We supply pneumatic components to builders of small assembly and packing machines. They want a magnetically coupled rodless air cylinder for short transfer axes, where a rod cylinder takes too much room.

1. Stroke 240 mm: up to 1 mm more is fine, less is not. We expect 20,000 cylinders a year over all strokes, so other strokes should change as few pieces as possible.
2. At 0.5 MPa, at least 60 N must be left at the slider after friction. Working pressure goes up to 0.7 MPa, and an unloaded cylinder must start at 0.16 MPa.
3. No outward leakage at a proof pressure of 1.05 MPa.
4. The slider must hold at least 137 N in both directions before it lets go, and must recover from an overload without lasting harm.
5. Speed 50 to 500 mm/s. Without outside help, the cylinder must stop 1 kg carried on the slider at 500 mm/s, or 7 kg on the machine's own level guide at 200 mm/s.
6. Filtered air without oil, -10 to 60 °C, no greasing by the user.
7. The machine guides the load and keeps the slider from rolling. Its carriage plate takes four M4 screws, 35 mm apart along the stroke and 19 mm across.
8. Each end mounts by an M10 x 1 stud and nut through a bracket 4 mm thick.
9. One M5 air port at each end. Both must face the same way within 15 degrees, so that the hoses lie side by side.
10. Overall no more than 380 mm long and 40 x 40 mm across, and no more than 400 g.

# The design

## A bore caught between thrust and coupling

The cylinder may use up 0.16 MPa in friction, so 0.34 MPa is left to make 60 N. That needs 60 / 0.34 = 176.5 mm². A 15 mm bore has 176.7 mm². A 12 mm bore would leave 38 N. A 16 mm bore would push with 0.7 x 201 = 141 N, more than a coupling at the required 137 N can hold. With 15 mm the air pushes with 124 N at most, so it can't pull the slider loose by itself.

The moving parts weigh about 0.2 kg. The stops therefore see ½ x 1.2 x 0.5² = 0.15 J with 1 kg, and ½ x 7.2 x 0.2² = 0.14 J with 7 kg.

## Layout choices

| Choice | Taken | Rejected, and why |
|---|---|---|
| Holding the covers | Threads inside the tube's ends | Tie rods: 3 mm rods with 0.5 mm clearance beside a 35 mm slider make 42 mm. Rods through the slider fit, but must change with every stroke |
| Magnet pitch | 5.5 mm | 2.75 mm: by exp(-π x gap / pitch), 15 % of the field crosses the gap instead of 39 %. 11 mm: the lag at peak force doubles to 5.5 mm |
| End stops | Elastic bumpers | Air cushions need extra seals and needle valves for only 0.15 J |
| Piston seal | One double-acting seal | Two seals add friction to a budget of 28 N |

Only the tube and the label's text change with the stroke.

## Coupling across 1.65 mm

Inside and outside the tube stand matching rows of five steel yokes and four axially magnetised rings. Yokes of 2 mm and magnets of 3.5 mm make each row 24 mm long. Like poles face across each yoke between two magnets, and every inner yoke faces an outer one of opposite pole.

The inner yokes are 14.4 mm across and the outer ones have a 17.7 mm hole. The gap is 1.65 mm: 0.3 mm inside, 0.8 mm of tube wall and 0.55 mm outside. The brittle magnets stand further back than the yokes.

I estimate a hold of 145 N at 60 °C. That is a thin margin over 137 N and must be tested on every cylinder. It starts from 160 N cold, so a cold test must show 137 x 160 / 145 = 151 N. Slipping magnets oppose each other, so I take grade N42H for its resistance to demagnetising when warm.

Peak force comes at about half a pitch of lag, 2.75 mm. At 137 N the coupling can take in about 2/π x 137 x 2.75 = 240 mJ before it slips, against 150 mJ at the stop.

## Keeping the rows centred

Off-centre rows pull sideways, by an estimated 135 N per millimetre. The nominal radial clearances add up to 0.35 mm at worst: 0.05 at the piston's wear rings, 0.05 between piston half and shaft, 0.05 between shaft and yokes, 0.1 between slider and tube, and twice 0.05 in the slider's bore. That gives about 47 N of side pull, which causes much of the friction. The fit tolerances set so far can add 0.23 mm, or 31 N; the shaft and the holes around it still need theirs. The two inner rings, with 1.4 mm of running width, carry about 24 / (15 x 1.4) = 1.1 MPa each, or 1.9 MPa with those tolerances. They are the wear spot to watch.

## A thread in a 0.8 mm wall

The seal measures about 15.45 mm on its groove and must pass the tube's thread. The crests therefore lie at 15.5 mm and the thread is M15.9 x 0.5, which leaves 0.35 mm of wall at its root. A 0.5 mm tube wall would leave 0.05 mm.

Tightening to 4 N m gives about 4000 / (0.08 + 1.35 + 1.21) = 1.5 kN at a friction of 0.15. The tube's end face, 0.25 mm wide inside its chamfer, bears about 120 MPa and the thin wall behind the thread an estimated 130 MPa, against roughly 205 MPa yield for annealed 304. Air at proof pressure pulls with only 0.2 kN. Adhesive seals and locks the thread.

Stainless 304 lets the field through, and its high resistivity keeps eddy drag low. Bright annealing removes the magnetism left by cold drawing.

## The force path

Air pushes the seal and its piston half. In one direction that half presses on the inner row; in the other the shaft pulls the opposite half against it. At 137 N the M3 end sees 137 / 5.03 = 27 MPa. Tightening to 0.6 N m adds 600 / (0.08 + 0.23 + 0.64) = 0.63 kN, or 126 MPa, and 181 MPa if friction falls to 0.10. With twist, that can pass 205 MPa, so the shaft relies on ends hardened by cold forming, a strength its drawing must still ask for.

Outside, the force runs through yokes, magnets, wear ring, spacer and C-ring to a groove wall of 48 mm², at about 3 MPa. The slider body passes it to the M4 screws.

## Ends of travel

The tube is 301 mm long: 50.6 mm of piston over its bumpers, two 5 mm spigots and 240.4 mm of travel. The slider then stands 1.8 mm from the hexagon. If it overruns, the hexagon enters the slider's mouth, and the slider meets a hose fitting 8 mm across in the air port after 3.3 mm. Without a fitting, the hexagon's corners meet the flat spacer only after 7.3 mm. Heavier or faster loads need the machine's own stop.

A button on the piston holds each bumper and dips into the cover's air hole. Grooves in the bumper let starting air reach the whole piston.

## Pieces and processes at 20,000 a year

| Piece | Count | Material | Process and what it asks |
|---|---|---|---|
| Tube | 1 | stainless steel 304 | drawn tube, sawn, ends turned, ground; threads timed to each other |
| End cover | 2 | aluminium 6061-T6 | turned from hexagon bar, anodised |
| Piston half | 2 | brass C360 | turned, flats milled, nickel plated |
| Shaft | 1 | stainless steel 304 | cold headed, threads rolled on reduced ends |
| Slider body | 1 | aluminium 6063-T6 | hollow extrusion, bored, hard anodised |
| Yokes | 5 + 5 | steel DC01 | stamped, ground flat, zinc plated |
| Inner wear ring | 2 | acetal | moulded; gate on a flat |
| Outer wear ring | 2 | acetal | moulded; draft and even walls |
| Bumper | 2 | TPU | moulded |
| Lube retainer | 2 | felt | die cut, greased |
| Spacer | 2 | aluminium 5052-H32 | stamped, sorted by thickness, anodised |
| Label | 1 | PET | die cut |
| Bought | – | – | 8 magnets, seal, 2 C-rings, 2 nuts |

Brass cuts cleanly in the small groove and thread. Aluminium would save about 17 g, which the mass limit doesn't require.

## Building it without a false lock

1. Put a wear ring on each piston half. Seat the shaft in one half, thread on the inner row, and tighten the second half. Fit seal and bumpers.
2. Snap in the first C-ring, then load the slider from the other end. Choose the last spacer, 1.8 to 2.2 mm thick, so that the C-ring just snaps in.
3. Tighten the first cover. Grease the bore and push the piston in through a thin sleeve that covers the thread.
4. Press the slider on until the rows snap together. With the piston against the cover, it must rest about 2 mm from the hexagon; 13 mm means one magnetic period off.
5. Tighten the second cover, whose corners can't pass the wear rings. After curing, test, then fit nuts and label.

The two hoses stay still, because the ports are in the fixed covers. There are no cables. The bonded covers aren't meant to be opened, so a worn cylinder is replaced whole.

## Verdict on each need

| Need | Verdict |
|---|---|
| Stroke 240, +1/0 mm | To be tested: 240.4 nominal. Tube and piston tolerances can use 0.2 of the 0.4 mm; 13 thicknesses (inner yokes, magnets, bumpers, spigots), which have no tolerances yet, and the slider's lag share the rest. Sum these first, then correct the tube's length |
| Few changes for other strokes | Met: the tube and the label's text |
| 60 N at 0.5 MPa; start at 0.16 MPa | To be tested: 60 N if friction stays within 28 N. Work out seal and ring friction at the worst side pull first |
| Proof 1.05 MPa | Strength not shown: 1.05 x 7.95 / 0.35 = 24 MPa hoop stress at the thread, on top of about 130 MPa from tightening, stays below 205 MPa, but at a friction of 0.10 tightening alone gives about 190 MPa. Measure the friction, then set the torque. Leakage to be tested |
| Hold 137 N and recover | To be tested: small margin when warm. After a slip the slider must be pushed back into register, since one magnetic period off it holds only about half |
| 50 to 500 mm/s, both stops | To be tested, with bumper life |
| Air without oil, temperature, no greasing | To be tested over life |
| Plate, brackets, port threads | Met: M4 holes 35 x 19 mm apart, M5 ports; bracket and nut use 8 mm of the 10 mm stud |
| Ports in line | To be tested: 10 degrees expected, which is only 0.014 mm of thread advance. The covers' threads must be timed to their ports too, which isn't specified yet |
| Size and mass | Met: 343 of 380 mm long, 35 mm square plus a 0.1 mm label within 40 mm, 347 of 400 g |

design.py (build123d, millimetres) builds the pieces and their assembly, and ends with product, the parts list, where each made piece names the folder of its shop programs. Its other words: bodies: what moves as one, the first standing still; joins: how the copies of a body hold; joints: a tree, each at 0 in the pose drawn; flexible: thin and springy; stops: copies that meet at the end of a range; couples: gears, screws, belts and cables; order: each copy with the way it comes from, and how far; show: about six seconds of the product at work; stands: false if it is held, hung or bolted down; mounted: what a wall, door or bench holds; tube: a soft hose that may be pinched shut; carries: the load of its use; yearly: how many are made in a year; spec: the ratings, loads, sizes and flows of such a product; turn: leaves its place by turning; drives: what moves each axis; tools: tool points with their payload; tolerances: datums, sizes and fits that matter, by piece.

FILE: design.py
"""Magnetically coupled rodless air cylinder, basic type, bore 15, stroke 240.

Every piece but the label is built about its own z axis, which lies along x in the product.
"""
from math import cos, degrees, pi, radians, sin, sqrt, tan

from build123d import *


STROKE = 240
OVERTRAVEL = 0.4  # the stroke may be up to 1 longer, but never shorter
BORE = 15
START_MPA, RATED_MPA, TOP_MPA, PROOF_MPA = 0.16, 0.5, 0.7, 1.05
HOLDING_N = 137  # what the coupling holds at least
SLIDER_X = 8
LEAD_IN = 0.3
DRAFT_ANGLE = 0.5
DRAFT = tan(radians(DRAFT_ANGLE))
ROOT_R = 0.4  # inside corners of mouldings
GATE_FLAT = 0.45  # keeps the gate's scar of each wear ring off the bore round it
DRILL_POINT = 118

# Coupling: both stacks have the same pitch, so that yoke faces yoke
MAGNETS = 4  # in each stack
MAGNET_T, YOKE_T = 3.5, 2
STACK_PITCH = MAGNET_T + YOKE_T
STACK_L = MAGNETS * STACK_PITCH + YOKE_T
INNER_YOKE_D, INNER_MAGNET_D, INNER_HOLE = 14.4, 14, 4  # 0.3 clear of the bore
OUTER_YOKE_HOLE, OUTER_MAGNET_HOLE = 17.7, 18  # 0.55 clear of the tube
MAGNET_EDGE = 0.2

# Piston half, from its face on the stack outward
PISTON_D, PISTON_L = 14.5, 11.3
INNER_RING_HOLE = 12  # the split ring lies snug on its seat, and so keeps the seal centred
RING_SEAT_D, RING_SEAT_L = INNER_RING_HOLE, 2.2  # longer than the ring, so that the stack is clamped through metal
SEAL_GROOVE_D, SEAL_GROOVE_Z, SEAL_GROOVE_W = 11.2, 3.8, 1.6
NOSE_D, NOSE_Z, NOSE_RAMP = 13, 7.2, 0.8
NOSE_AF = 11  # two flats on the nose, by which the halves are tightened
NECK_D = 4
BUTTON_D, BUTTON_L, BUTTON_R = 5.4, 2, 1
PILOT_D, PILOT_DEPTH = 4, 1.7
SEAT_ANGLE = 60  # of the cone at the pilot hole's end, and of the shaft's shoulder that stops on it
RUN_OUT_D, RUN_OUT_DEPTH = 3.4, 3.7  # room for the run-out of the shaft's thread
PISTON_TAP_DEPTH, PISTON_DRILL_DEPTH = 9.6, 10.4

# Shaft: its shoulder is seated in the first half and stays 0.6 off the seat of the second, which so clamps the stack
SHAFT_L, SHAFT_BODY_L = 41, 27
SHAFT_D = PILOT_D - 0.1  # slip fit in the stack and in the pistons' pilot holes
SHAFT_THREAD, SHAFT_PITCH, SHAFT_THREAD_L = 3, 0.5, 5.5  # M3
SHAFT_BLANK_D = SHAFT_THREAD - 0.65 * SHAFT_PITCH  # before the thread is rolled
SEAT_SLOPE = tan(radians(SEAT_ANGLE / 2))
SHAFT_CONE_L = (SHAFT_D - SHAFT_BLANK_D) / 2 / SEAT_SLOPE
SHAFT_SEAT_DEPTH = PILOT_DEPTH + (PILOT_D - SHAFT_D) / 2 / SEAT_SLOPE
SHAFT_SLOT_W, SHAFT_SLOT_DEPTH = 0.5, 0.8  # for the driver

# Inner wear ring, piston seal, bumper
INNER_RING_D = BORE - 0.1
INNER_RING_W, INNER_RING_SPLIT = 2, 1
SEAL_D, SEAL_HOLE, SEAL_W, SEAL_WAIST = 15.3, 11, 1.2, 0.8  # free size: 15.45 across on its groove, and squeezed 11 % in the bore
BUMPER_D, BUMPER_T = 12, 2
VENTS, VENT_W, VENT_DEPTH = 4, 1.5, 0.5  # let air past the seated bumper

# End cover, from its mounting shoulder
HEX_AF, HEX_L = 17, 11
HEX_CHAMFER = 30  # degrees
STUD_D, STUD_PITCH, STUD_L = 10, 1, 10  # mounting thread M10 x 1 (ISO 261)
STUD_RELIEF_D, STUD_RELIEF_W, STUD_CHAMFER = 8.6, 1.2, 0.7  # the relief lets the nut reach the shoulder
SPIGOT_D, SPIGOT_PITCH, SPIGOT_L = 15.9, 0.5, 5
SPIGOT_RELIEF_D, SPIGOT_RELIEF_W, SPIGOT_CHAMFER = 15.1, 1, 0.4
AIRWAY_D, AIRWAY_DEPTH = 6, 13
PORT_D, PORT_PITCH, PORT_Z = 5, 0.8, 5.5  # air port M5 x 0.8 (ISO 16030)
PORT_CLOCK = 20  # both ports lie in line on the +y side, so many degrees above the horizontal

# Mounting nut: small thin hexagon nut M10 x 1 (JIS B 1181)
NUT_AF, NUT_T, NUT_FACE_D = 14, 4, 13.5

# Tube, bright annealed so that it is not magnetic: as long as the piston group over its bumpers, the stroke and both spigots
TUBE_D = 16.6
PISTON_REACH = STACK_L / 2 + PISTON_L + BUMPER_T
TUBE_L = STROKE + OVERTRAVEL + 2 * (PISTON_REACH + SPIGOT_L)
TUBE_THREAD_L, TUBE_EDGE = 5.5, 0.1  # the 0.35 of wall behind the thread bears about 130 MPa with the cover tight
COUNTERBORE_D, COUNTERBORE_L = 15.5, 6.5  # the thread's crests, wider than the seal on its groove
RAMP_ANGLE = 15  # leads the seal from the counterbore into the bore
RAMP_L = (COUNTERBORE_D - BORE) / 2 / tan(radians(RAMP_ANGLE))
TIGHTENING_ANGLE = 5  # degrees that each cover turns on from touching to tight; the tube's two threads are timed for it
SHOULDER_X = TUBE_L / 2 + HEX_L

# Slider body
SLIDER_W, SLIDER_L, SLIDER_R = 35, 57, 3
SLIDER_BORE, SLIDER_MOUTH = 24.4, 25
CLIP_GROOVE_D, CLIP_GROOVE_W = 26.2, 1.35  # groove for a 25 mm internal ring (JIS B 2804)
LOAD_D, LOAD_PITCH, LOAD_DEPTH, LOAD_DRILL_DEPTH = 4, 0.7, 6, 7.1
LOAD_ALONG, LOAD_ACROSS = 35, 19
AXIS_Z = SLIDER_W / 2

# What the slider holds, from the stack outward
RING_D = SLIDER_BORE - 0.1  # close slip fit of yokes, magnets, wear rings and spacers: a stack that lies off centre pulls sideways
OUTER_RING_BORE = TUBE_D + 0.2
OUTER_RING_L = 9
OUTER_RING_WALL, OUTER_RING_RIBS = 1.2, 8  # cored out between ribs, so that the bore does not sink
RETAINER_D, RETAINER_HOLE, RETAINER_T = 21.6, 15.8, 3  # free size: it hugs the tube and presses on the spacer
RETAINER_POCKET = 2.6
SPACER_HOLE = OUTER_YOKE_HOLE
SPACER_T = 2  # the middle grade; the second spacer is picked to fill the row, which has no end play
CLIP_HOLE, CLIP_T, CLIP_GAP = 21.6, 1.2, 5  # as fitted; the gap lets it close to pass the mouth
CLIP_EYE_D, CLIP_EYE_CIRCLE, CLIP_EYE_ANGLE = 1.2, 23.6, 20  # for the pliers, each side of the gap
RETAINER_Z = STACK_L / 2 + OUTER_RING_L - RETAINER_POCKET
SPACER_Z = STACK_L / 2 + OUTER_RING_L
CLIP_Z = SPACER_Z + SPACER_T
CLIP_GROOVE_Z = CLIP_Z + CLIP_T  # the groove's outer wall, which takes the thrust

LABEL_L, LABEL_W, LABEL_T, LABEL_R = 28, 16, 0.1, 1

FROM_BASE = (Align.CENTER, Align.CENTER, Align.MIN)


def half_section(*points):
    """The sketch of a round piece: (radius, z) points in the XZ plane."""
    with BuildSketch(Plane.XZ) as section:
        with BuildLine():
            Polyline(*points, close=True)
        make_face()
    return section.sketch


def both_ends(points):
    """The points of one end, followed by their mirror image at the other."""
    return [*points, *((r, -z) for r, z in reversed(points))]


def point_length(d):
    return d / 2 / tan(radians(DRILL_POINT / 2))


def corner_radius(across_flats):
    return across_flats / sqrt(3)


def corner_chamfer(r, z, way, angle):
    """The sketch that turns the corners off a hexagon, from radius r on its face at z; the hexagon lies toward way."""
    reach = r / 2
    return half_section((r, z), (r + reach, z), (r + reach, z + way * reach * tan(radians(angle))))


def flat_ring(outside, hole, thickness, edge=0):
    with BuildPart() as ring:
        with BuildSketch():
            Circle(outside / 2)
            Circle(hole / 2, mode=Mode.SUBTRACT)
        extrude(amount=thickness)
        if edge:
            chamfer(ring.edges().filter_by(GeomType.CIRCLE), edge)
    return ring.part


def make_tube():
    """At each end, from the bore outward: ramp, counterbore, thread, and the face on which the cover seats."""
    end, thread_r, crest_r = TUBE_L / 2, SPIGOT_D / 2, COUNTERBORE_D / 2
    with BuildPart() as tube:
        revolve(half_section(*both_ends([
            (BORE / 2, end - COUNTERBORE_L - RAMP_L), (crest_r, end - COUNTERBORE_L),
            (crest_r, end - TUBE_THREAD_L), (thread_r, end - TUBE_THREAD_L), (thread_r, end),
            (TUBE_D / 2 - TUBE_EDGE, end), (TUBE_D / 2, end - TUBE_EDGE)])), Axis.Z)
    return tube.part


def make_end_cover():
    """The shoulder is at z = 0, the stud points to +z and the port to +y."""
    corner, flat = corner_radius(HEX_AF), HEX_AF / 2
    face = -HEX_L - SPIGOT_L
    with BuildPart() as cover:
        with BuildSketch():
            RegularPolygon(flat, 6, major_radius=False)
        extrude(amount=-HEX_L)
        # the hexagon's corners: chamfered at the shoulder, broken at the tube
        revolve(corner_chamfer(flat, 0, -1, HEX_CHAMFER), Axis.Z, mode=Mode.SUBTRACT)
        revolve(corner_chamfer(corner - LEAD_IN, -HEX_L, 1, 45), Axis.Z, mode=Mode.SUBTRACT)
        # stud
        revolve(half_section(
            (0, 0), (STUD_RELIEF_D / 2, 0), (STUD_RELIEF_D / 2, STUD_RELIEF_W), (STUD_D / 2, STUD_RELIEF_W),
            (STUD_D / 2, STUD_L - STUD_CHAMFER), (STUD_D / 2 - STUD_CHAMFER, STUD_L), (0, STUD_L)), Axis.Z)
        # spigot
        revolve(half_section(
            (0, -HEX_L), (SPIGOT_RELIEF_D / 2, -HEX_L), (SPIGOT_RELIEF_D / 2, -HEX_L - SPIGOT_RELIEF_W),
            (SPIGOT_D / 2, -HEX_L - SPIGOT_RELIEF_W), (SPIGOT_D / 2, face + SPIGOT_CHAMFER),
            (SPIGOT_D / 2 - SPIGOT_CHAMFER, face), (0, face)), Axis.Z)
        # airway
        revolve(half_section(
            (0, face), (AIRWAY_D / 2 + LEAD_IN, face), (AIRWAY_D / 2, face + LEAD_IN), (AIRWAY_D / 2, face + AIRWAY_DEPTH),
            (0, face + AIRWAY_DEPTH + point_length(AIRWAY_D))), Axis.Z, mode=Mode.SUBTRACT)
        # port
        with Locations(Plane((0, flat, -PORT_Z), z_dir=(0, 1, 0))):
            CounterSinkHole(PORT_D / 2, PORT_D / 2 + LEAD_IN, depth=flat, counter_sink_angle=90)
    return cover.part


def make_mounting_nut():
    with BuildPart() as nut:
        with BuildSketch():
            RegularPolygon(NUT_AF / 2, 6, major_radius=False)
            Circle(STUD_D / 2, mode=Mode.SUBTRACT)
        extrude(amount=NUT_T)
        for z, way in ((0, 1), (NUT_T, -1)):
            revolve(corner_chamfer(NUT_FACE_D / 2, z, way, HEX_CHAMFER), Axis.Z, mode=Mode.SUBTRACT)
    return nut.part


def make_slider_body():
    """The load face looks to +y."""
    end = SLIDER_L / 2
    with BuildPart() as body:
        with BuildSketch():
            RectangleRounded(SLIDER_W, SLIDER_W, SLIDER_R)
        extrude(amount=end, both=True)
        # bore, ring grooves and mouths
        groove_start = CLIP_GROOVE_Z - CLIP_GROOVE_W
        revolve(half_section(*both_ends([
            (0, end), (SLIDER_MOUTH / 2 + LEAD_IN, end), (SLIDER_MOUTH / 2, end - LEAD_IN), (SLIDER_MOUTH / 2, CLIP_GROOVE_Z),
            (CLIP_GROOVE_D / 2, CLIP_GROOVE_Z), (CLIP_GROOVE_D / 2, groove_start),
            (SLIDER_BORE / 2 + LEAD_IN, groove_start), (SLIDER_BORE / 2, groove_start - LEAD_IN)])), Axis.Z, mode=Mode.SUBTRACT)
        # load holes
        with Locations(Plane((0, SLIDER_W / 2, 0), x_dir=(0, 0, 1), z_dir=(0, 1, 0))):
            with GridLocations(LOAD_ALONG, LOAD_ACROSS, 2, 2):
                CounterSinkHole(LOAD_D / 2, LOAD_D / 2 + LEAD_IN, depth=LOAD_DEPTH, counter_sink_angle=90)
                Hole((LOAD_D - LOAD_PITCH) / 2, depth=LOAD_DRILL_DEPTH)
    return body.part


def make_piston_half():
    """The face that bears on the stack is at z = 0."""
    r, groove_end = PISTON_D / 2, SEAL_GROOVE_Z + SEAL_GROOVE_W
    neck_end = PISTON_L + BUMPER_T
    core = SHAFT_THREAD - SHAFT_PITCH
    with BuildPart() as piston:
        revolve(half_section(
            (0, 0), (RING_SEAT_D / 2 - LEAD_IN, 0), (RING_SEAT_D / 2, LEAD_IN), (RING_SEAT_D / 2, RING_SEAT_L), (r, RING_SEAT_L),
            (r, SEAL_GROOVE_Z), (SEAL_GROOVE_D / 2, SEAL_GROOVE_Z), (SEAL_GROOVE_D / 2, groove_end), (r, groove_end),
            (r, NOSE_Z), (NOSE_D / 2, NOSE_Z + NOSE_RAMP), (NOSE_D / 2, PISTON_L - LEAD_IN), (NOSE_D / 2 - LEAD_IN, PISTON_L),
            (NECK_D / 2, PISTON_L), (NECK_D / 2, neck_end), (BUTTON_D / 2, neck_end),
            (BUTTON_D / 2, neck_end + BUTTON_L), (0, neck_end + BUTTON_L)), Axis.Z)
        fillet(piston.edges().filter_by(GeomType.CIRCLE).sort_by(Axis.Z)[-1], BUTTON_R)
        # spanner flats
        with BuildSketch(Plane.XY.offset(NOSE_Z + NOSE_RAMP)):
            Rectangle(PISTON_D, PISTON_D)
            Rectangle(PISTON_D, NOSE_AF, mode=Mode.SUBTRACT)
        extrude(amount=PISTON_L - NOSE_Z - NOSE_RAMP, mode=Mode.SUBTRACT)
        # pilot hole, seat, run-out and blind thread: no air passes along the shaft
        revolve(half_section(
            (0, 0), (PILOT_D / 2 + LEAD_IN, 0), (PILOT_D / 2, LEAD_IN), (PILOT_D / 2, PILOT_DEPTH),
            (RUN_OUT_D / 2, PILOT_DEPTH + (PILOT_D - RUN_OUT_D) / 2 / SEAT_SLOPE), (RUN_OUT_D / 2, RUN_OUT_DEPTH),
            (SHAFT_THREAD / 2, RUN_OUT_DEPTH + point_length(RUN_OUT_D - SHAFT_THREAD)), (SHAFT_THREAD / 2, PISTON_TAP_DEPTH),
            (core / 2, PISTON_TAP_DEPTH), (core / 2, PISTON_DRILL_DEPTH),
            (0, PISTON_DRILL_DEPTH + point_length(core))), Axis.Z, mode=Mode.SUBTRACT)
    return piston.part


def make_shaft():
    end, shoulder = SHAFT_L / 2, SHAFT_BODY_L / 2
    run_out = end - SHAFT_THREAD_L
    with BuildPart() as shaft:
        revolve(half_section(*both_ends([
            (0, end), (SHAFT_THREAD / 2 - LEAD_IN, end), (SHAFT_THREAD / 2, end - LEAD_IN), (SHAFT_THREAD / 2, run_out),
            (SHAFT_BLANK_D / 2, run_out), (SHAFT_BLANK_D / 2, shoulder + SHAFT_CONE_L), (SHAFT_D / 2, shoulder)])), Axis.Z)
        # driver slot
        with BuildSketch(Plane.XY.offset(end)):
            Rectangle(SHAFT_D, SHAFT_SLOT_W)
        extrude(amount=-SHAFT_SLOT_DEPTH, mode=Mode.SUBTRACT)
    return shaft.part


def make_inner_yoke():
    return flat_ring(INNER_YOKE_D, INNER_HOLE, YOKE_T)


def make_inner_magnet():
    return flat_ring(INNER_MAGNET_D, INNER_HOLE, MAGNET_T, MAGNET_EDGE)


def make_outer_yoke():
    return flat_ring(RING_D, OUTER_YOKE_HOLE, YOKE_T)


def make_outer_magnet():
    return flat_ring(RING_D, OUTER_MAGNET_HOLE, MAGNET_T, MAGNET_EDGE)


def make_spacer():
    return flat_ring(RING_D, SPACER_HOLE, SPACER_T)


def make_lube_retainer():
    return flat_ring(RETAINER_D, RETAINER_HOLE, RETAINER_T)


def make_inner_wear_ring():
    with BuildPart() as ring:
        with BuildSketch():
            Circle(INNER_RING_D / 2)
            Circle(INNER_RING_HOLE / 2, mode=Mode.SUBTRACT)
        extrude(amount=INNER_RING_W)
        chamfer(ring.edges().filter_by(GeomType.CIRCLE), LEAD_IN)
        # the split and the gate's flat
        with Locations((-INNER_RING_D / 2, 0, 0)):
            Box(INNER_RING_D / 2, INNER_RING_SPLIT, INNER_RING_W, align=FROM_BASE, mode=Mode.SUBTRACT)
        split(bisect_by=Plane.YZ.offset(INNER_RING_D / 2 - GATE_FLAT), keep=Keep.BOTTOM)
    return ring.part


def make_outer_wear_ring():
    """The face that bears on the stack is at z = 0; the retainer's pocket opens to +z."""
    floor = OUTER_RING_L - RETAINER_POCKET
    top_r = RING_D / 2 - DRAFT * (OUTER_RING_L - 2 * LEAD_IN)
    mouth_r = OUTER_RING_BORE / 2 + DRAFT * (floor - 2 * LEAD_IN)
    with BuildPart() as ring:
        revolve(half_section(
            (mouth_r + LEAD_IN, 0), (RING_D / 2 - LEAD_IN, 0), (RING_D / 2, LEAD_IN),
            (top_r, OUTER_RING_L - LEAD_IN), (top_r - LEAD_IN, OUTER_RING_L),
            (RETAINER_D / 2 + DRAFT * RETAINER_POCKET, OUTER_RING_L), (RETAINER_D / 2, floor),
            (OUTER_RING_BORE / 2 + LEAD_IN, floor), (OUTER_RING_BORE / 2, floor - LEAD_IN), (mouth_r, LEAD_IN)), Axis.Z)
        fillet(ring.edges().filter_by(GeomType.CIRCLE).filter_by_position(Axis.Z, floor, floor).sort_by(SortBy.RADIUS)[-1], ROOT_R)
        # pockets between the ribs
        inner, outer, depth = mouth_r + OUTER_RING_WALL, RING_D / 2 - OUTER_RING_WALL, floor - OUTER_RING_WALL
        middle, width = (inner + outer) / 2, outer - inner
        rib_angle = degrees((OUTER_RING_WALL + width) / middle)
        with BuildSketch():
            with PolarLocations(0, OUTER_RING_RIBS):
                SlotArc(Edge.make_circle(middle, start_angle=rib_angle / 2, end_angle=360 / OUTER_RING_RIBS - rib_angle / 2), width)
        extrude(amount=depth, taper=DRAFT_ANGLE, mode=Mode.SUBTRACT)
        fillet(ring.edges().filter_by_position(Axis.Z, depth - 0.01, depth + 0.01), ROOT_R)
        # the gate's flat, over a rib
        split(bisect_by=Plane((RING_D / 2 - GATE_FLAT, 0, LEAD_IN), z_dir=(1, 0, DRAFT)), keep=Keep.BOTTOM)
    return ring.part


def make_bumper():
    """The face that strikes the cover looks to +z."""
    with BuildPart() as bumper:
        with BuildSketch():
            Circle(BUMPER_D / 2)
            Circle(NECK_D / 2, mode=Mode.SUBTRACT)
        extrude(amount=BUMPER_T)
        with BuildSketch(Plane.XY.offset(BUMPER_T)):
            with PolarLocations(BUMPER_D / 2, VENTS, start_angle=180 / VENTS):
                Rectangle(BUMPER_D, VENT_W)
        extrude(amount=-VENT_DEPTH, mode=Mode.SUBTRACT)
    return bumper.part


def make_piston_seal():
    """Two round beads and a waist: it seals both ways."""
    middle, span = (SEAL_D + SEAL_HOLE) / 4, (SEAL_D - SEAL_HOLE) / 2 - SEAL_W
    with BuildPart() as seal:
        with BuildSketch(Plane.XZ):
            with Locations((middle - span / 2, 0), (middle + span / 2, 0)):
                Circle(SEAL_W / 2)
            with Locations((middle, 0)):
                Rectangle(span, SEAL_WAIST)
        revolve(axis=Axis.Z)
    return seal.part


def make_c_ring():
    with BuildPart() as ring:
        with BuildSketch():
            Circle(CLIP_GROOVE_D / 2)
            Circle(CLIP_HOLE / 2, mode=Mode.SUBTRACT)
            with Locations((0, -CLIP_GROOVE_D / 2)):
                Rectangle(CLIP_GAP, CLIP_GROOVE_D / 2, mode=Mode.SUBTRACT)
            with PolarLocations(CLIP_EYE_CIRCLE / 2, 2, start_angle=-90 - CLIP_EYE_ANGLE, angular_range=2 * CLIP_EYE_ANGLE, endpoint=True):
                Circle(CLIP_EYE_D / 2, mode=Mode.SUBTRACT)
        extrude(amount=CLIP_T)
    return ring.part


def make_label():
    with BuildPart() as label:
        with BuildSketch():
            RectangleRounded(LABEL_L, LABEL_W, LABEL_R)
        extrude(amount=LABEL_T)
    return label.part


def on_axis(x, way=1, clock=0):
    """A place on the cylinder's axis: the piece's z points along way * x, and its y is turned by clock from +y upward."""
    return Location((x, 0, AXIS_Z), (clock, 90 * way, 0))


def pair(distance, middle=SLIDER_X, clock=0):
    """Two places back to back, the left one first."""
    return [on_axis(middle + way * distance, way, clock) for way in (-1, 1)]


YOKE_PLACES = [on_axis(SLIDER_X - STACK_L / 2 + k * STACK_PITCH) for k in range(MAGNETS + 1)]
MAGNET_PLACES = [on_axis(SLIDER_X - STACK_L / 2 + YOKE_T + k * STACK_PITCH) for k in range(MAGNETS)]
COVER_PLACES = pair(SHOULDER_X, 0, PORT_CLOCK)

if __name__ == "__main__":
    end_cover, mounting_nut, piston_half, bumper = make_end_cover(), make_mounting_nut(), make_piston_half(), make_bumper()
    inner_yoke, inner_magnet, inner_wear_ring = make_inner_yoke(), make_inner_magnet(), make_inner_wear_ring()
    outer_yoke, outer_magnet, outer_wear_ring = make_outer_yoke(), make_outer_magnet(), make_outer_wear_ring()
    lube_retainer, spacer, c_ring = make_lube_retainer(), make_spacer(), make_c_ring()
    assembly = Compound(children=[
        on_axis(0) * make_tube(),  # Tube-1
        *[place * end_cover for place in COVER_PLACES],  # End cover
        *[place * mounting_nut for place in pair(SHOULDER_X, 0)],  # Mounting nut
        on_axis(SLIDER_X - STACK_L / 2 - SHAFT_SEAT_DEPTH + SHAFT_BODY_L / 2) * make_shaft(),  # Shaft-1
        *[place * piston_half for place in pair(STACK_L / 2)],  # Piston half
        *[place * inner_yoke for place in YOKE_PLACES],  # Inner yoke
        *[place * inner_magnet for place in MAGNET_PLACES],  # Inner magnet
        *[place * inner_wear_ring for place in pair(STACK_L / 2 + RING_SEAT_L - INNER_RING_W)],  # Inner wear ring
        on_axis(SLIDER_X - STACK_L / 2 - SEAL_GROOVE_Z - SEAL_GROOVE_W / 2) * make_piston_seal(),  # Piston seal-1
        *[place * bumper for place in pair(STACK_L / 2 + PISTON_L)],  # Bumper
        on_axis(SLIDER_X) * make_slider_body(),  # Slider body-1
        *[place * outer_yoke for place in YOKE_PLACES],  # Outer yoke
        *[place * outer_magnet for place in MAGNET_PLACES],  # Outer magnet
        *[place * outer_wear_ring for place in pair(STACK_L / 2)],  # Outer wear ring
        *[place * lube_retainer for place in pair(RETAINER_Z)],  # Lube retainer
        *[place * spacer for place in pair(SPACER_Z)],  # Spacer
        *[place * c_ring for place in pair(CLIP_Z)],  # C-ring
        Location((SLIDER_X, 0, SLIDER_W)) * make_label(),  # Label-1
    ])


def copies(name, count):
    return [f"{name}-{k + 1}" for k in range(count)]


def thread(male, d, pitch, z0, z1):
    return {"male": male, "d": d, "pitch": pitch, "from": [0, 0, z0], "to": [0, 0, z1]}


def put(copy, way, travel):
    """A step along the cylinder's axis, from the left (-1) or from the right (1)."""
    return {"put": [copy], "from": [way, 0, 0], "travel": travel}


def stack_steps(row, travel):
    """Yokes and magnets in turn, like poles facing across each yoke."""
    names = [f"{row} {kind}-{k + 1}" for k in range(MAGNETS + 1) for kind in ("yoke", "magnet")]
    return [put(name, 1, travel) for name in names[:-1]]


PISTON_AREA = pi * BORE ** 2 / 4
TRAVEL = [way * (STROKE + OVERTRAVEL) / 2 - SLIDER_X for way in (-1, 1)]
CENTRE = [SLIDER_X, 0, AXIS_Z]
SEAT_R = (SPIGOT_D + TUBE_D) / 4  # the middle of the tube's end face
PORT_MOUTH_R = HEX_AF / 2 - 1
PORT_MOUTHS = [[way * (SHOULDER_X - PORT_Z), PORT_MOUTH_R * cos(radians(PORT_CLOCK)), AXIS_Z + PORT_MOUTH_R * sin(radians(PORT_CLOCK))] for way in (-1, 1)]
CHAMBERS = [[SLIDER_X + way * (PISTON_REACH + 2 * BUTTON_L), 0, AXIS_Z] for way in (-1, 1)]

# Supply: air at 0.16 to 0.7 MPa from the machine's 5/2 valve, through one M5 port for each direction; there are no cables, boards or sensors.
# Force: air, seal and piston half, inner yokes, the field through the tube's wall, outer yokes, wear ring, spacer, C-ring, slider body, load holes.
# The coupling is rated 137 N, above the thrust of 124 N at 0.7 MPa: N42H rings give about 160 N at 2.5 mm of lag, and 145 N at 60 C.
# It is also the overload clutch: slipping sets about 800 kA/m against the magnets, and grade H has 1030 kA/m left at 60 C.
# Inner magnets run NS SN NS SN, outer ones SN NS SN NS.
# Stops: bumpers and coupling take about 0.15 J, which is 1 kg at 500 mm/s or 7 kg at 200 mm/s; more needs the machine's own stop and shock absorber.
# Grease: one pneumatic grease for life, on the whole bore, the seal and its groove, all wear rings and the retainers; the air needs no oil.
# The machine that takes the cylinder guides the load, holds the slider against rolling and guards the gaps at the stroke's ends.

product = {
    "name": "Magnetically coupled rodless cylinder, bore 15, stroke 240",
    "yearly": 20000,
    "pieces": {
        "Tube": {"folder": "tube", "material": "stainless steel 304", "finish": "polished stainless steel",
                 "threads": [thread(False, SPIGOT_D, SPIGOT_PITCH, way * TUBE_L / 2, way * (TUBE_L / 2 - TUBE_THREAD_L)) for way in (-1, 1)]},
        "End cover": {"folder": "end_cover", "material": "aluminium 6061-T6", "finish": "anodised aluminium",
                      "threads": [thread(True, STUD_D, STUD_PITCH, STUD_L, STUD_RELIEF_W),
                                  thread(True, SPIGOT_D, SPIGOT_PITCH, -HEX_L - SPIGOT_L, -HEX_L - SPIGOT_RELIEF_W)]},
        "Mounting nut": {"bought": "small thin hexagon nut M10x1, 14 across flats (JIS B 1181)", "material": "steel", "finish": "zinc steel", "grams": 3,
                         "threads": [thread(False, STUD_D, STUD_PITCH, 0, NUT_T)]},
        "Shaft": {"folder": "shaft", "material": "stainless steel 304", "finish": "stainless steel",
                  "threads": [thread(True, SHAFT_THREAD, SHAFT_PITCH, way * SHAFT_L / 2, way * (SHAFT_L / 2 - SHAFT_THREAD_L)) for way in (-1, 1)]},
        "Piston half": {"folder": "piston_half", "material": "brass C360", "finish": "nickel",  # electroless nickel
                        "threads": [thread(False, SHAFT_THREAD, SHAFT_PITCH, RUN_OUT_DEPTH, PISTON_TAP_DEPTH)]},
        "Inner yoke": {"folder": "inner_yoke", "material": "steel DC01", "finish": "zinc steel"},
        "Inner magnet": {"bought": "neodymium ring magnet 14 x 4 x 3.5, N42H, axial, nickel plated", "material": "neodymium", "finish": "nickel", "grams": 3.7},
        "Inner wear ring": {"folder": "inner_wear_ring", "material": "acetal (POM)", "finish": "white plastic"},
        "Piston seal": {"bought": "double-acting pneumatic piston seal for bore 15, NBR, greased", "material": "rubber NBR", "finish": "black rubber", "grams": 0.2},
        "Bumper": {"folder": "bumper", "material": "TPU", "finish": "#d8b36a plastic"},
        "Slider body": {"folder": "slider_body", "material": "aluminium 6063-T6", "finish": "anodised aluminium"},
        "Outer yoke": {"folder": "outer_yoke", "material": "steel DC01", "finish": "zinc steel"},
        "Outer magnet": {"bought": "neodymium ring magnet 24.3 x 18 x 3.5, N42H, axial, nickel plated", "material": "neodymium", "finish": "nickel", "grams": 5.5},
        "Outer wear ring": {"folder": "outer_wear_ring", "material": "acetal (POM)", "finish": "white plastic"},
        "Lube retainer": {"folder": "lube_retainer", "material": "felt", "finish": "grey felt"},
        "Spacer": {"folder": "spacer", "material": "aluminium 5052-H32", "finish": "black anodised aluminium"},
        "C-ring": {"bought": "concentric internal retaining ring (circlip) 25 x 1.2, JIS B 2804", "material": "spring steel", "finish": "blackened steel", "grams": 1.5, "flexible": True},
        "Label": {"folder": "label", "material": "PET", "finish": "#dcdcd2 plastic"},
    },
    "bodies": {
        "tube": ["Tube-1", *copies("End cover", 2), *copies("Mounting nut", 2)],
        "piston": ["Shaft-1", "Piston seal-1", *copies("Piston half", 2), *copies("Inner wear ring", 2), *copies("Bumper", 2),
                   *copies("Inner yoke", MAGNETS + 1), *copies("Inner magnet", MAGNETS)],
        "slider": ["Slider body-1", "Label-1", *copies("Outer wear ring", 2), *copies("Lube retainer", 2), *copies("Spacer", 2), *copies("C-ring", 2),
                   *copies("Outer yoke", MAGNETS + 1), *copies("Outer magnet", MAGNETS)],
    },
    # these four threads are tightened and bonded (anaerobic adhesive with activator): it seals the covers, which have no gasket at this bore, and locks all four
    "joins": [["End cover-1", "Tube-1", "glue"], ["End cover-2", "Tube-1", "glue"], ["Piston half-1", "Shaft-1", "glue"], ["Piston half-2", "Shaft-1", "glue"],
              ["Label-1", "Slider body-1", "glue"]],  # self-adhesive
    "joints": [
        {"name": "stroke", "type": "slide", "on": "tube", "moves": "piston", "at": CENTRE, "axis": [1, 0, 0], "range": TRAVEL},
        {"name": "slider", "type": "turn-slide", "on": "tube", "moves": "slider", "at": CENTRE, "axis": [1, 0, 0], "range": {"slide": TRAVEL, "turn": [-180, 180]}},
    ],
    "couples": [{"follows": "slider.slide", "drive": "stroke", "ratio": 1, "between": ["Outer yoke-3", "Inner yoke-3"]}],
    "stops": [{"joint": "stroke", "at": TRAVEL[k], "between": [f"Bumper-{k + 1}", f"End cover-{k + 1}"]} for k in (0, 1)],
    # the ideal thrust at 0.5 and 0.7 MPa; friction takes 28 N of it at most
    "drives": [{"joint": "stroke", "by": ["Tube-1", "Piston half-1"], "rated": round(RATED_MPA * PISTON_AREA), "peak": round(TOP_MPA * PISTON_AREA), "speed": 500, "brake": False}],
    "tools": [{"on": "Slider body-1", "at": [SLIDER_X, SLIDER_W / 2, AXIS_Z], "payload_kg": 1}],  # on the slider itself; 7 kg on a separate guide
    "order": [
        {"group": "second piston half", "steps": [{"put": ["Piston half-2"]}, put("Inner wear ring-2", -1, 5)]},
        {"group": "left bearing", "steps": [{"put": ["Outer wear ring-1"]}, put("Lube retainer-1", -1, 5)]},
        {"group": "right bearing", "steps": [{"put": ["Outer wear ring-2"]}, put("Lube retainer-2", 1, 5)]},
        # the shaft is driven to its seat by its slot; the halves are tightened by their flats to 0.6 N m, while a plastic sleeve centres the yokes
        {"group": "piston", "steps": [
            {"put": ["Piston half-1"]}, put("Inner wear ring-1", 1, 5), put("Shaft-1", 1, 10),
            *stack_steps("Inner", SHAFT_L), put("@second piston half", 1, 10),
            put("Piston seal-1", -1, 15), put("Bumper-1", -1, 6), put("Bumper-2", 1, 6)]},
        # the row is pressed shut and gauged; the second spacer is the grade (1.8 to 2.2, in steps of 0.05) behind which the C-ring just snaps in
        {"group": "slider", "steps": [
            {"put": ["Slider body-1"]}, put("C-ring-1", -1, 8), put("Spacer-1", 1, SLIDER_L), put("@left bearing", 1, SLIDER_L),
            *stack_steps("Outer", SLIDER_L), put("@right bearing", 1, 20), put("Spacer-2", 1, 10), put("C-ring-2", 1, 8)]},
        # with the tube in a collet, each cover is tightened on to its end with 4 N m: 1.5 kN of preload, against 0.2 kN from the air at proof pressure
        {"put": ["Tube-1"]}, put("End cover-1", -1, 8),
        # bore, seal and wear rings are greased; a thin sleeve (15.4 x 15.1) lines the thread down to the ramp and keeps it clean
        put("@piston", 1, 180),
        # the slider goes on over a fitting cone, drives the piston against the first cover and is pressed on (about 130 N) until the stacks snap into register;
        # it must then rest about 2 mm from the hexagon (13 mm is a false lock), and draws the piston back with it
        {"put": ["@slider"], "path": [[TRAVEL[0], 0, 0], [TUBE_L + SLIDER_L, 0, 0]]},
        # the timed threads bring the second port into line, within 10 degrees, as its cover comes tight
        put("End cover-2", 1, 8),
        # once cured, it is tested: tight at 1.05 MPa, starting at 0.16 MPa, holding 137 N both ways
        put("Mounting nut-1", -1, 12), put("Mounting nut-2", 1, 12),
        {"put": ["Label-1"], "from": [0, 0, 1], "travel": 5},
    ],
    "show": [{"move": {"stroke": TRAVEL[0]}, "seconds": 0.8}, {"move": {"stroke": TRAVEL[1]}, "seconds": 1.2},
             {"move": {"slider.turn": 90}, "seconds": 0.6}, {"move": {"stroke": TRAVEL[0]}, "seconds": 1.2},
             {"move": {"stroke": 0}, "seconds": 1}, {"move": {"slider.turn": 0}, "seconds": 0.6}],
    "carries": [{"on": ["Slider body-1"], "newtons": 10}],
    "stands": False,
    "mounted": copies("End cover", 2),  # a bracket goes between each shoulder and its nut; the nuts stand as shipped
    # the lengths that set the stroke, and the diameters that centre the seal and both stacks
    "tolerances": {
        "Tube": {"general": "ISO 2768-mK", "datums": [[SEAT_R, 0, -TUBE_L / 2], [BORE / 2, 0, 0]],
                 "features": [{"at": [SEAT_R, 0, TUBE_L / 2], "place": 0.1}, {"at": [BORE / 2, 0, 0], "size": "H8", "ra": 0.4},
                              {"at": [TUBE_D / 2, 0, 0], "size": "js8", "ra": 0.4}]},
        "Piston half": {"general": "ISO 2768-mK", "datums": [[PILOT_D, 0, 0], [RING_SEAT_D / 2, 0, RING_SEAT_L / 2]],
                        "features": [{"at": [NECK_D, 0, PISTON_L], "place": 0.05}, {"at": [RING_SEAT_D / 2, 0, RING_SEAT_L / 2], "size": "h8"},
                                     {"at": [SEAL_GROOVE_D / 2, 0, SEAL_GROOVE_Z + SEAL_GROOVE_W / 2], "size": "js8", "ra": 0.8}]},
        "Inner wear ring": {"features": [{"at": [0, INNER_RING_HOLE / 2, INNER_RING_W / 2], "size": [-0.05, 0.05]},
                                         {"at": [0, INNER_RING_D / 2, INNER_RING_W / 2], "size": [-0.08, 0.03]}]},
        "Slider body": {"general": "ISO 2768-mK", "features": [{"at": [SLIDER_BORE / 2, 0, 0], "size": "H8"}]},
        "Outer wear ring": {"features": [{"at": [0, RING_D / 2, LEAD_IN], "size": [-0.075, 0.075]},
                                         {"at": [0, OUTER_RING_BORE / 2, OUTER_RING_L - RETAINER_POCKET - LEAD_IN], "size": [-0.065, 0.065]}]},
        "Outer yoke": {"features": [{"at": [0, RING_D / 2, YOKE_T / 2], "size": [-0.05, 0.05]}]},
    },
    "spec": {
        "size": [343, 35, 35],
        "grams": 347,
        "mates": [["End cover-1", "M10x1"], ["End cover-2", "M10x1"], ["End cover-1", "M5"], ["End cover-2", "M5"], ["Slider body-1", "M4"]],
        "work": [{"drive": "stroke", "by": "fluid", "out": "slider.slide", "travel": STROKE, "newtons": round((RATED_MPA - START_MPA) * PISTON_AREA), "rated": round(TOP_MPA * PISTON_AREA)}],
        "loads": [{"in": "Tube-1", "bar": 10 * PROOF_MPA}, {"on": "Slider body-1", "newtons": HOLDING_N, "way": [1, 0, 0]}],
        "flows": [{"of": "air", "bar": 10 * TOP_MPA, "in": mouth, "out": chamber, "bore": 4} for mouth, chamber in zip(PORT_MOUTHS, CHAMBERS)],
    },
}
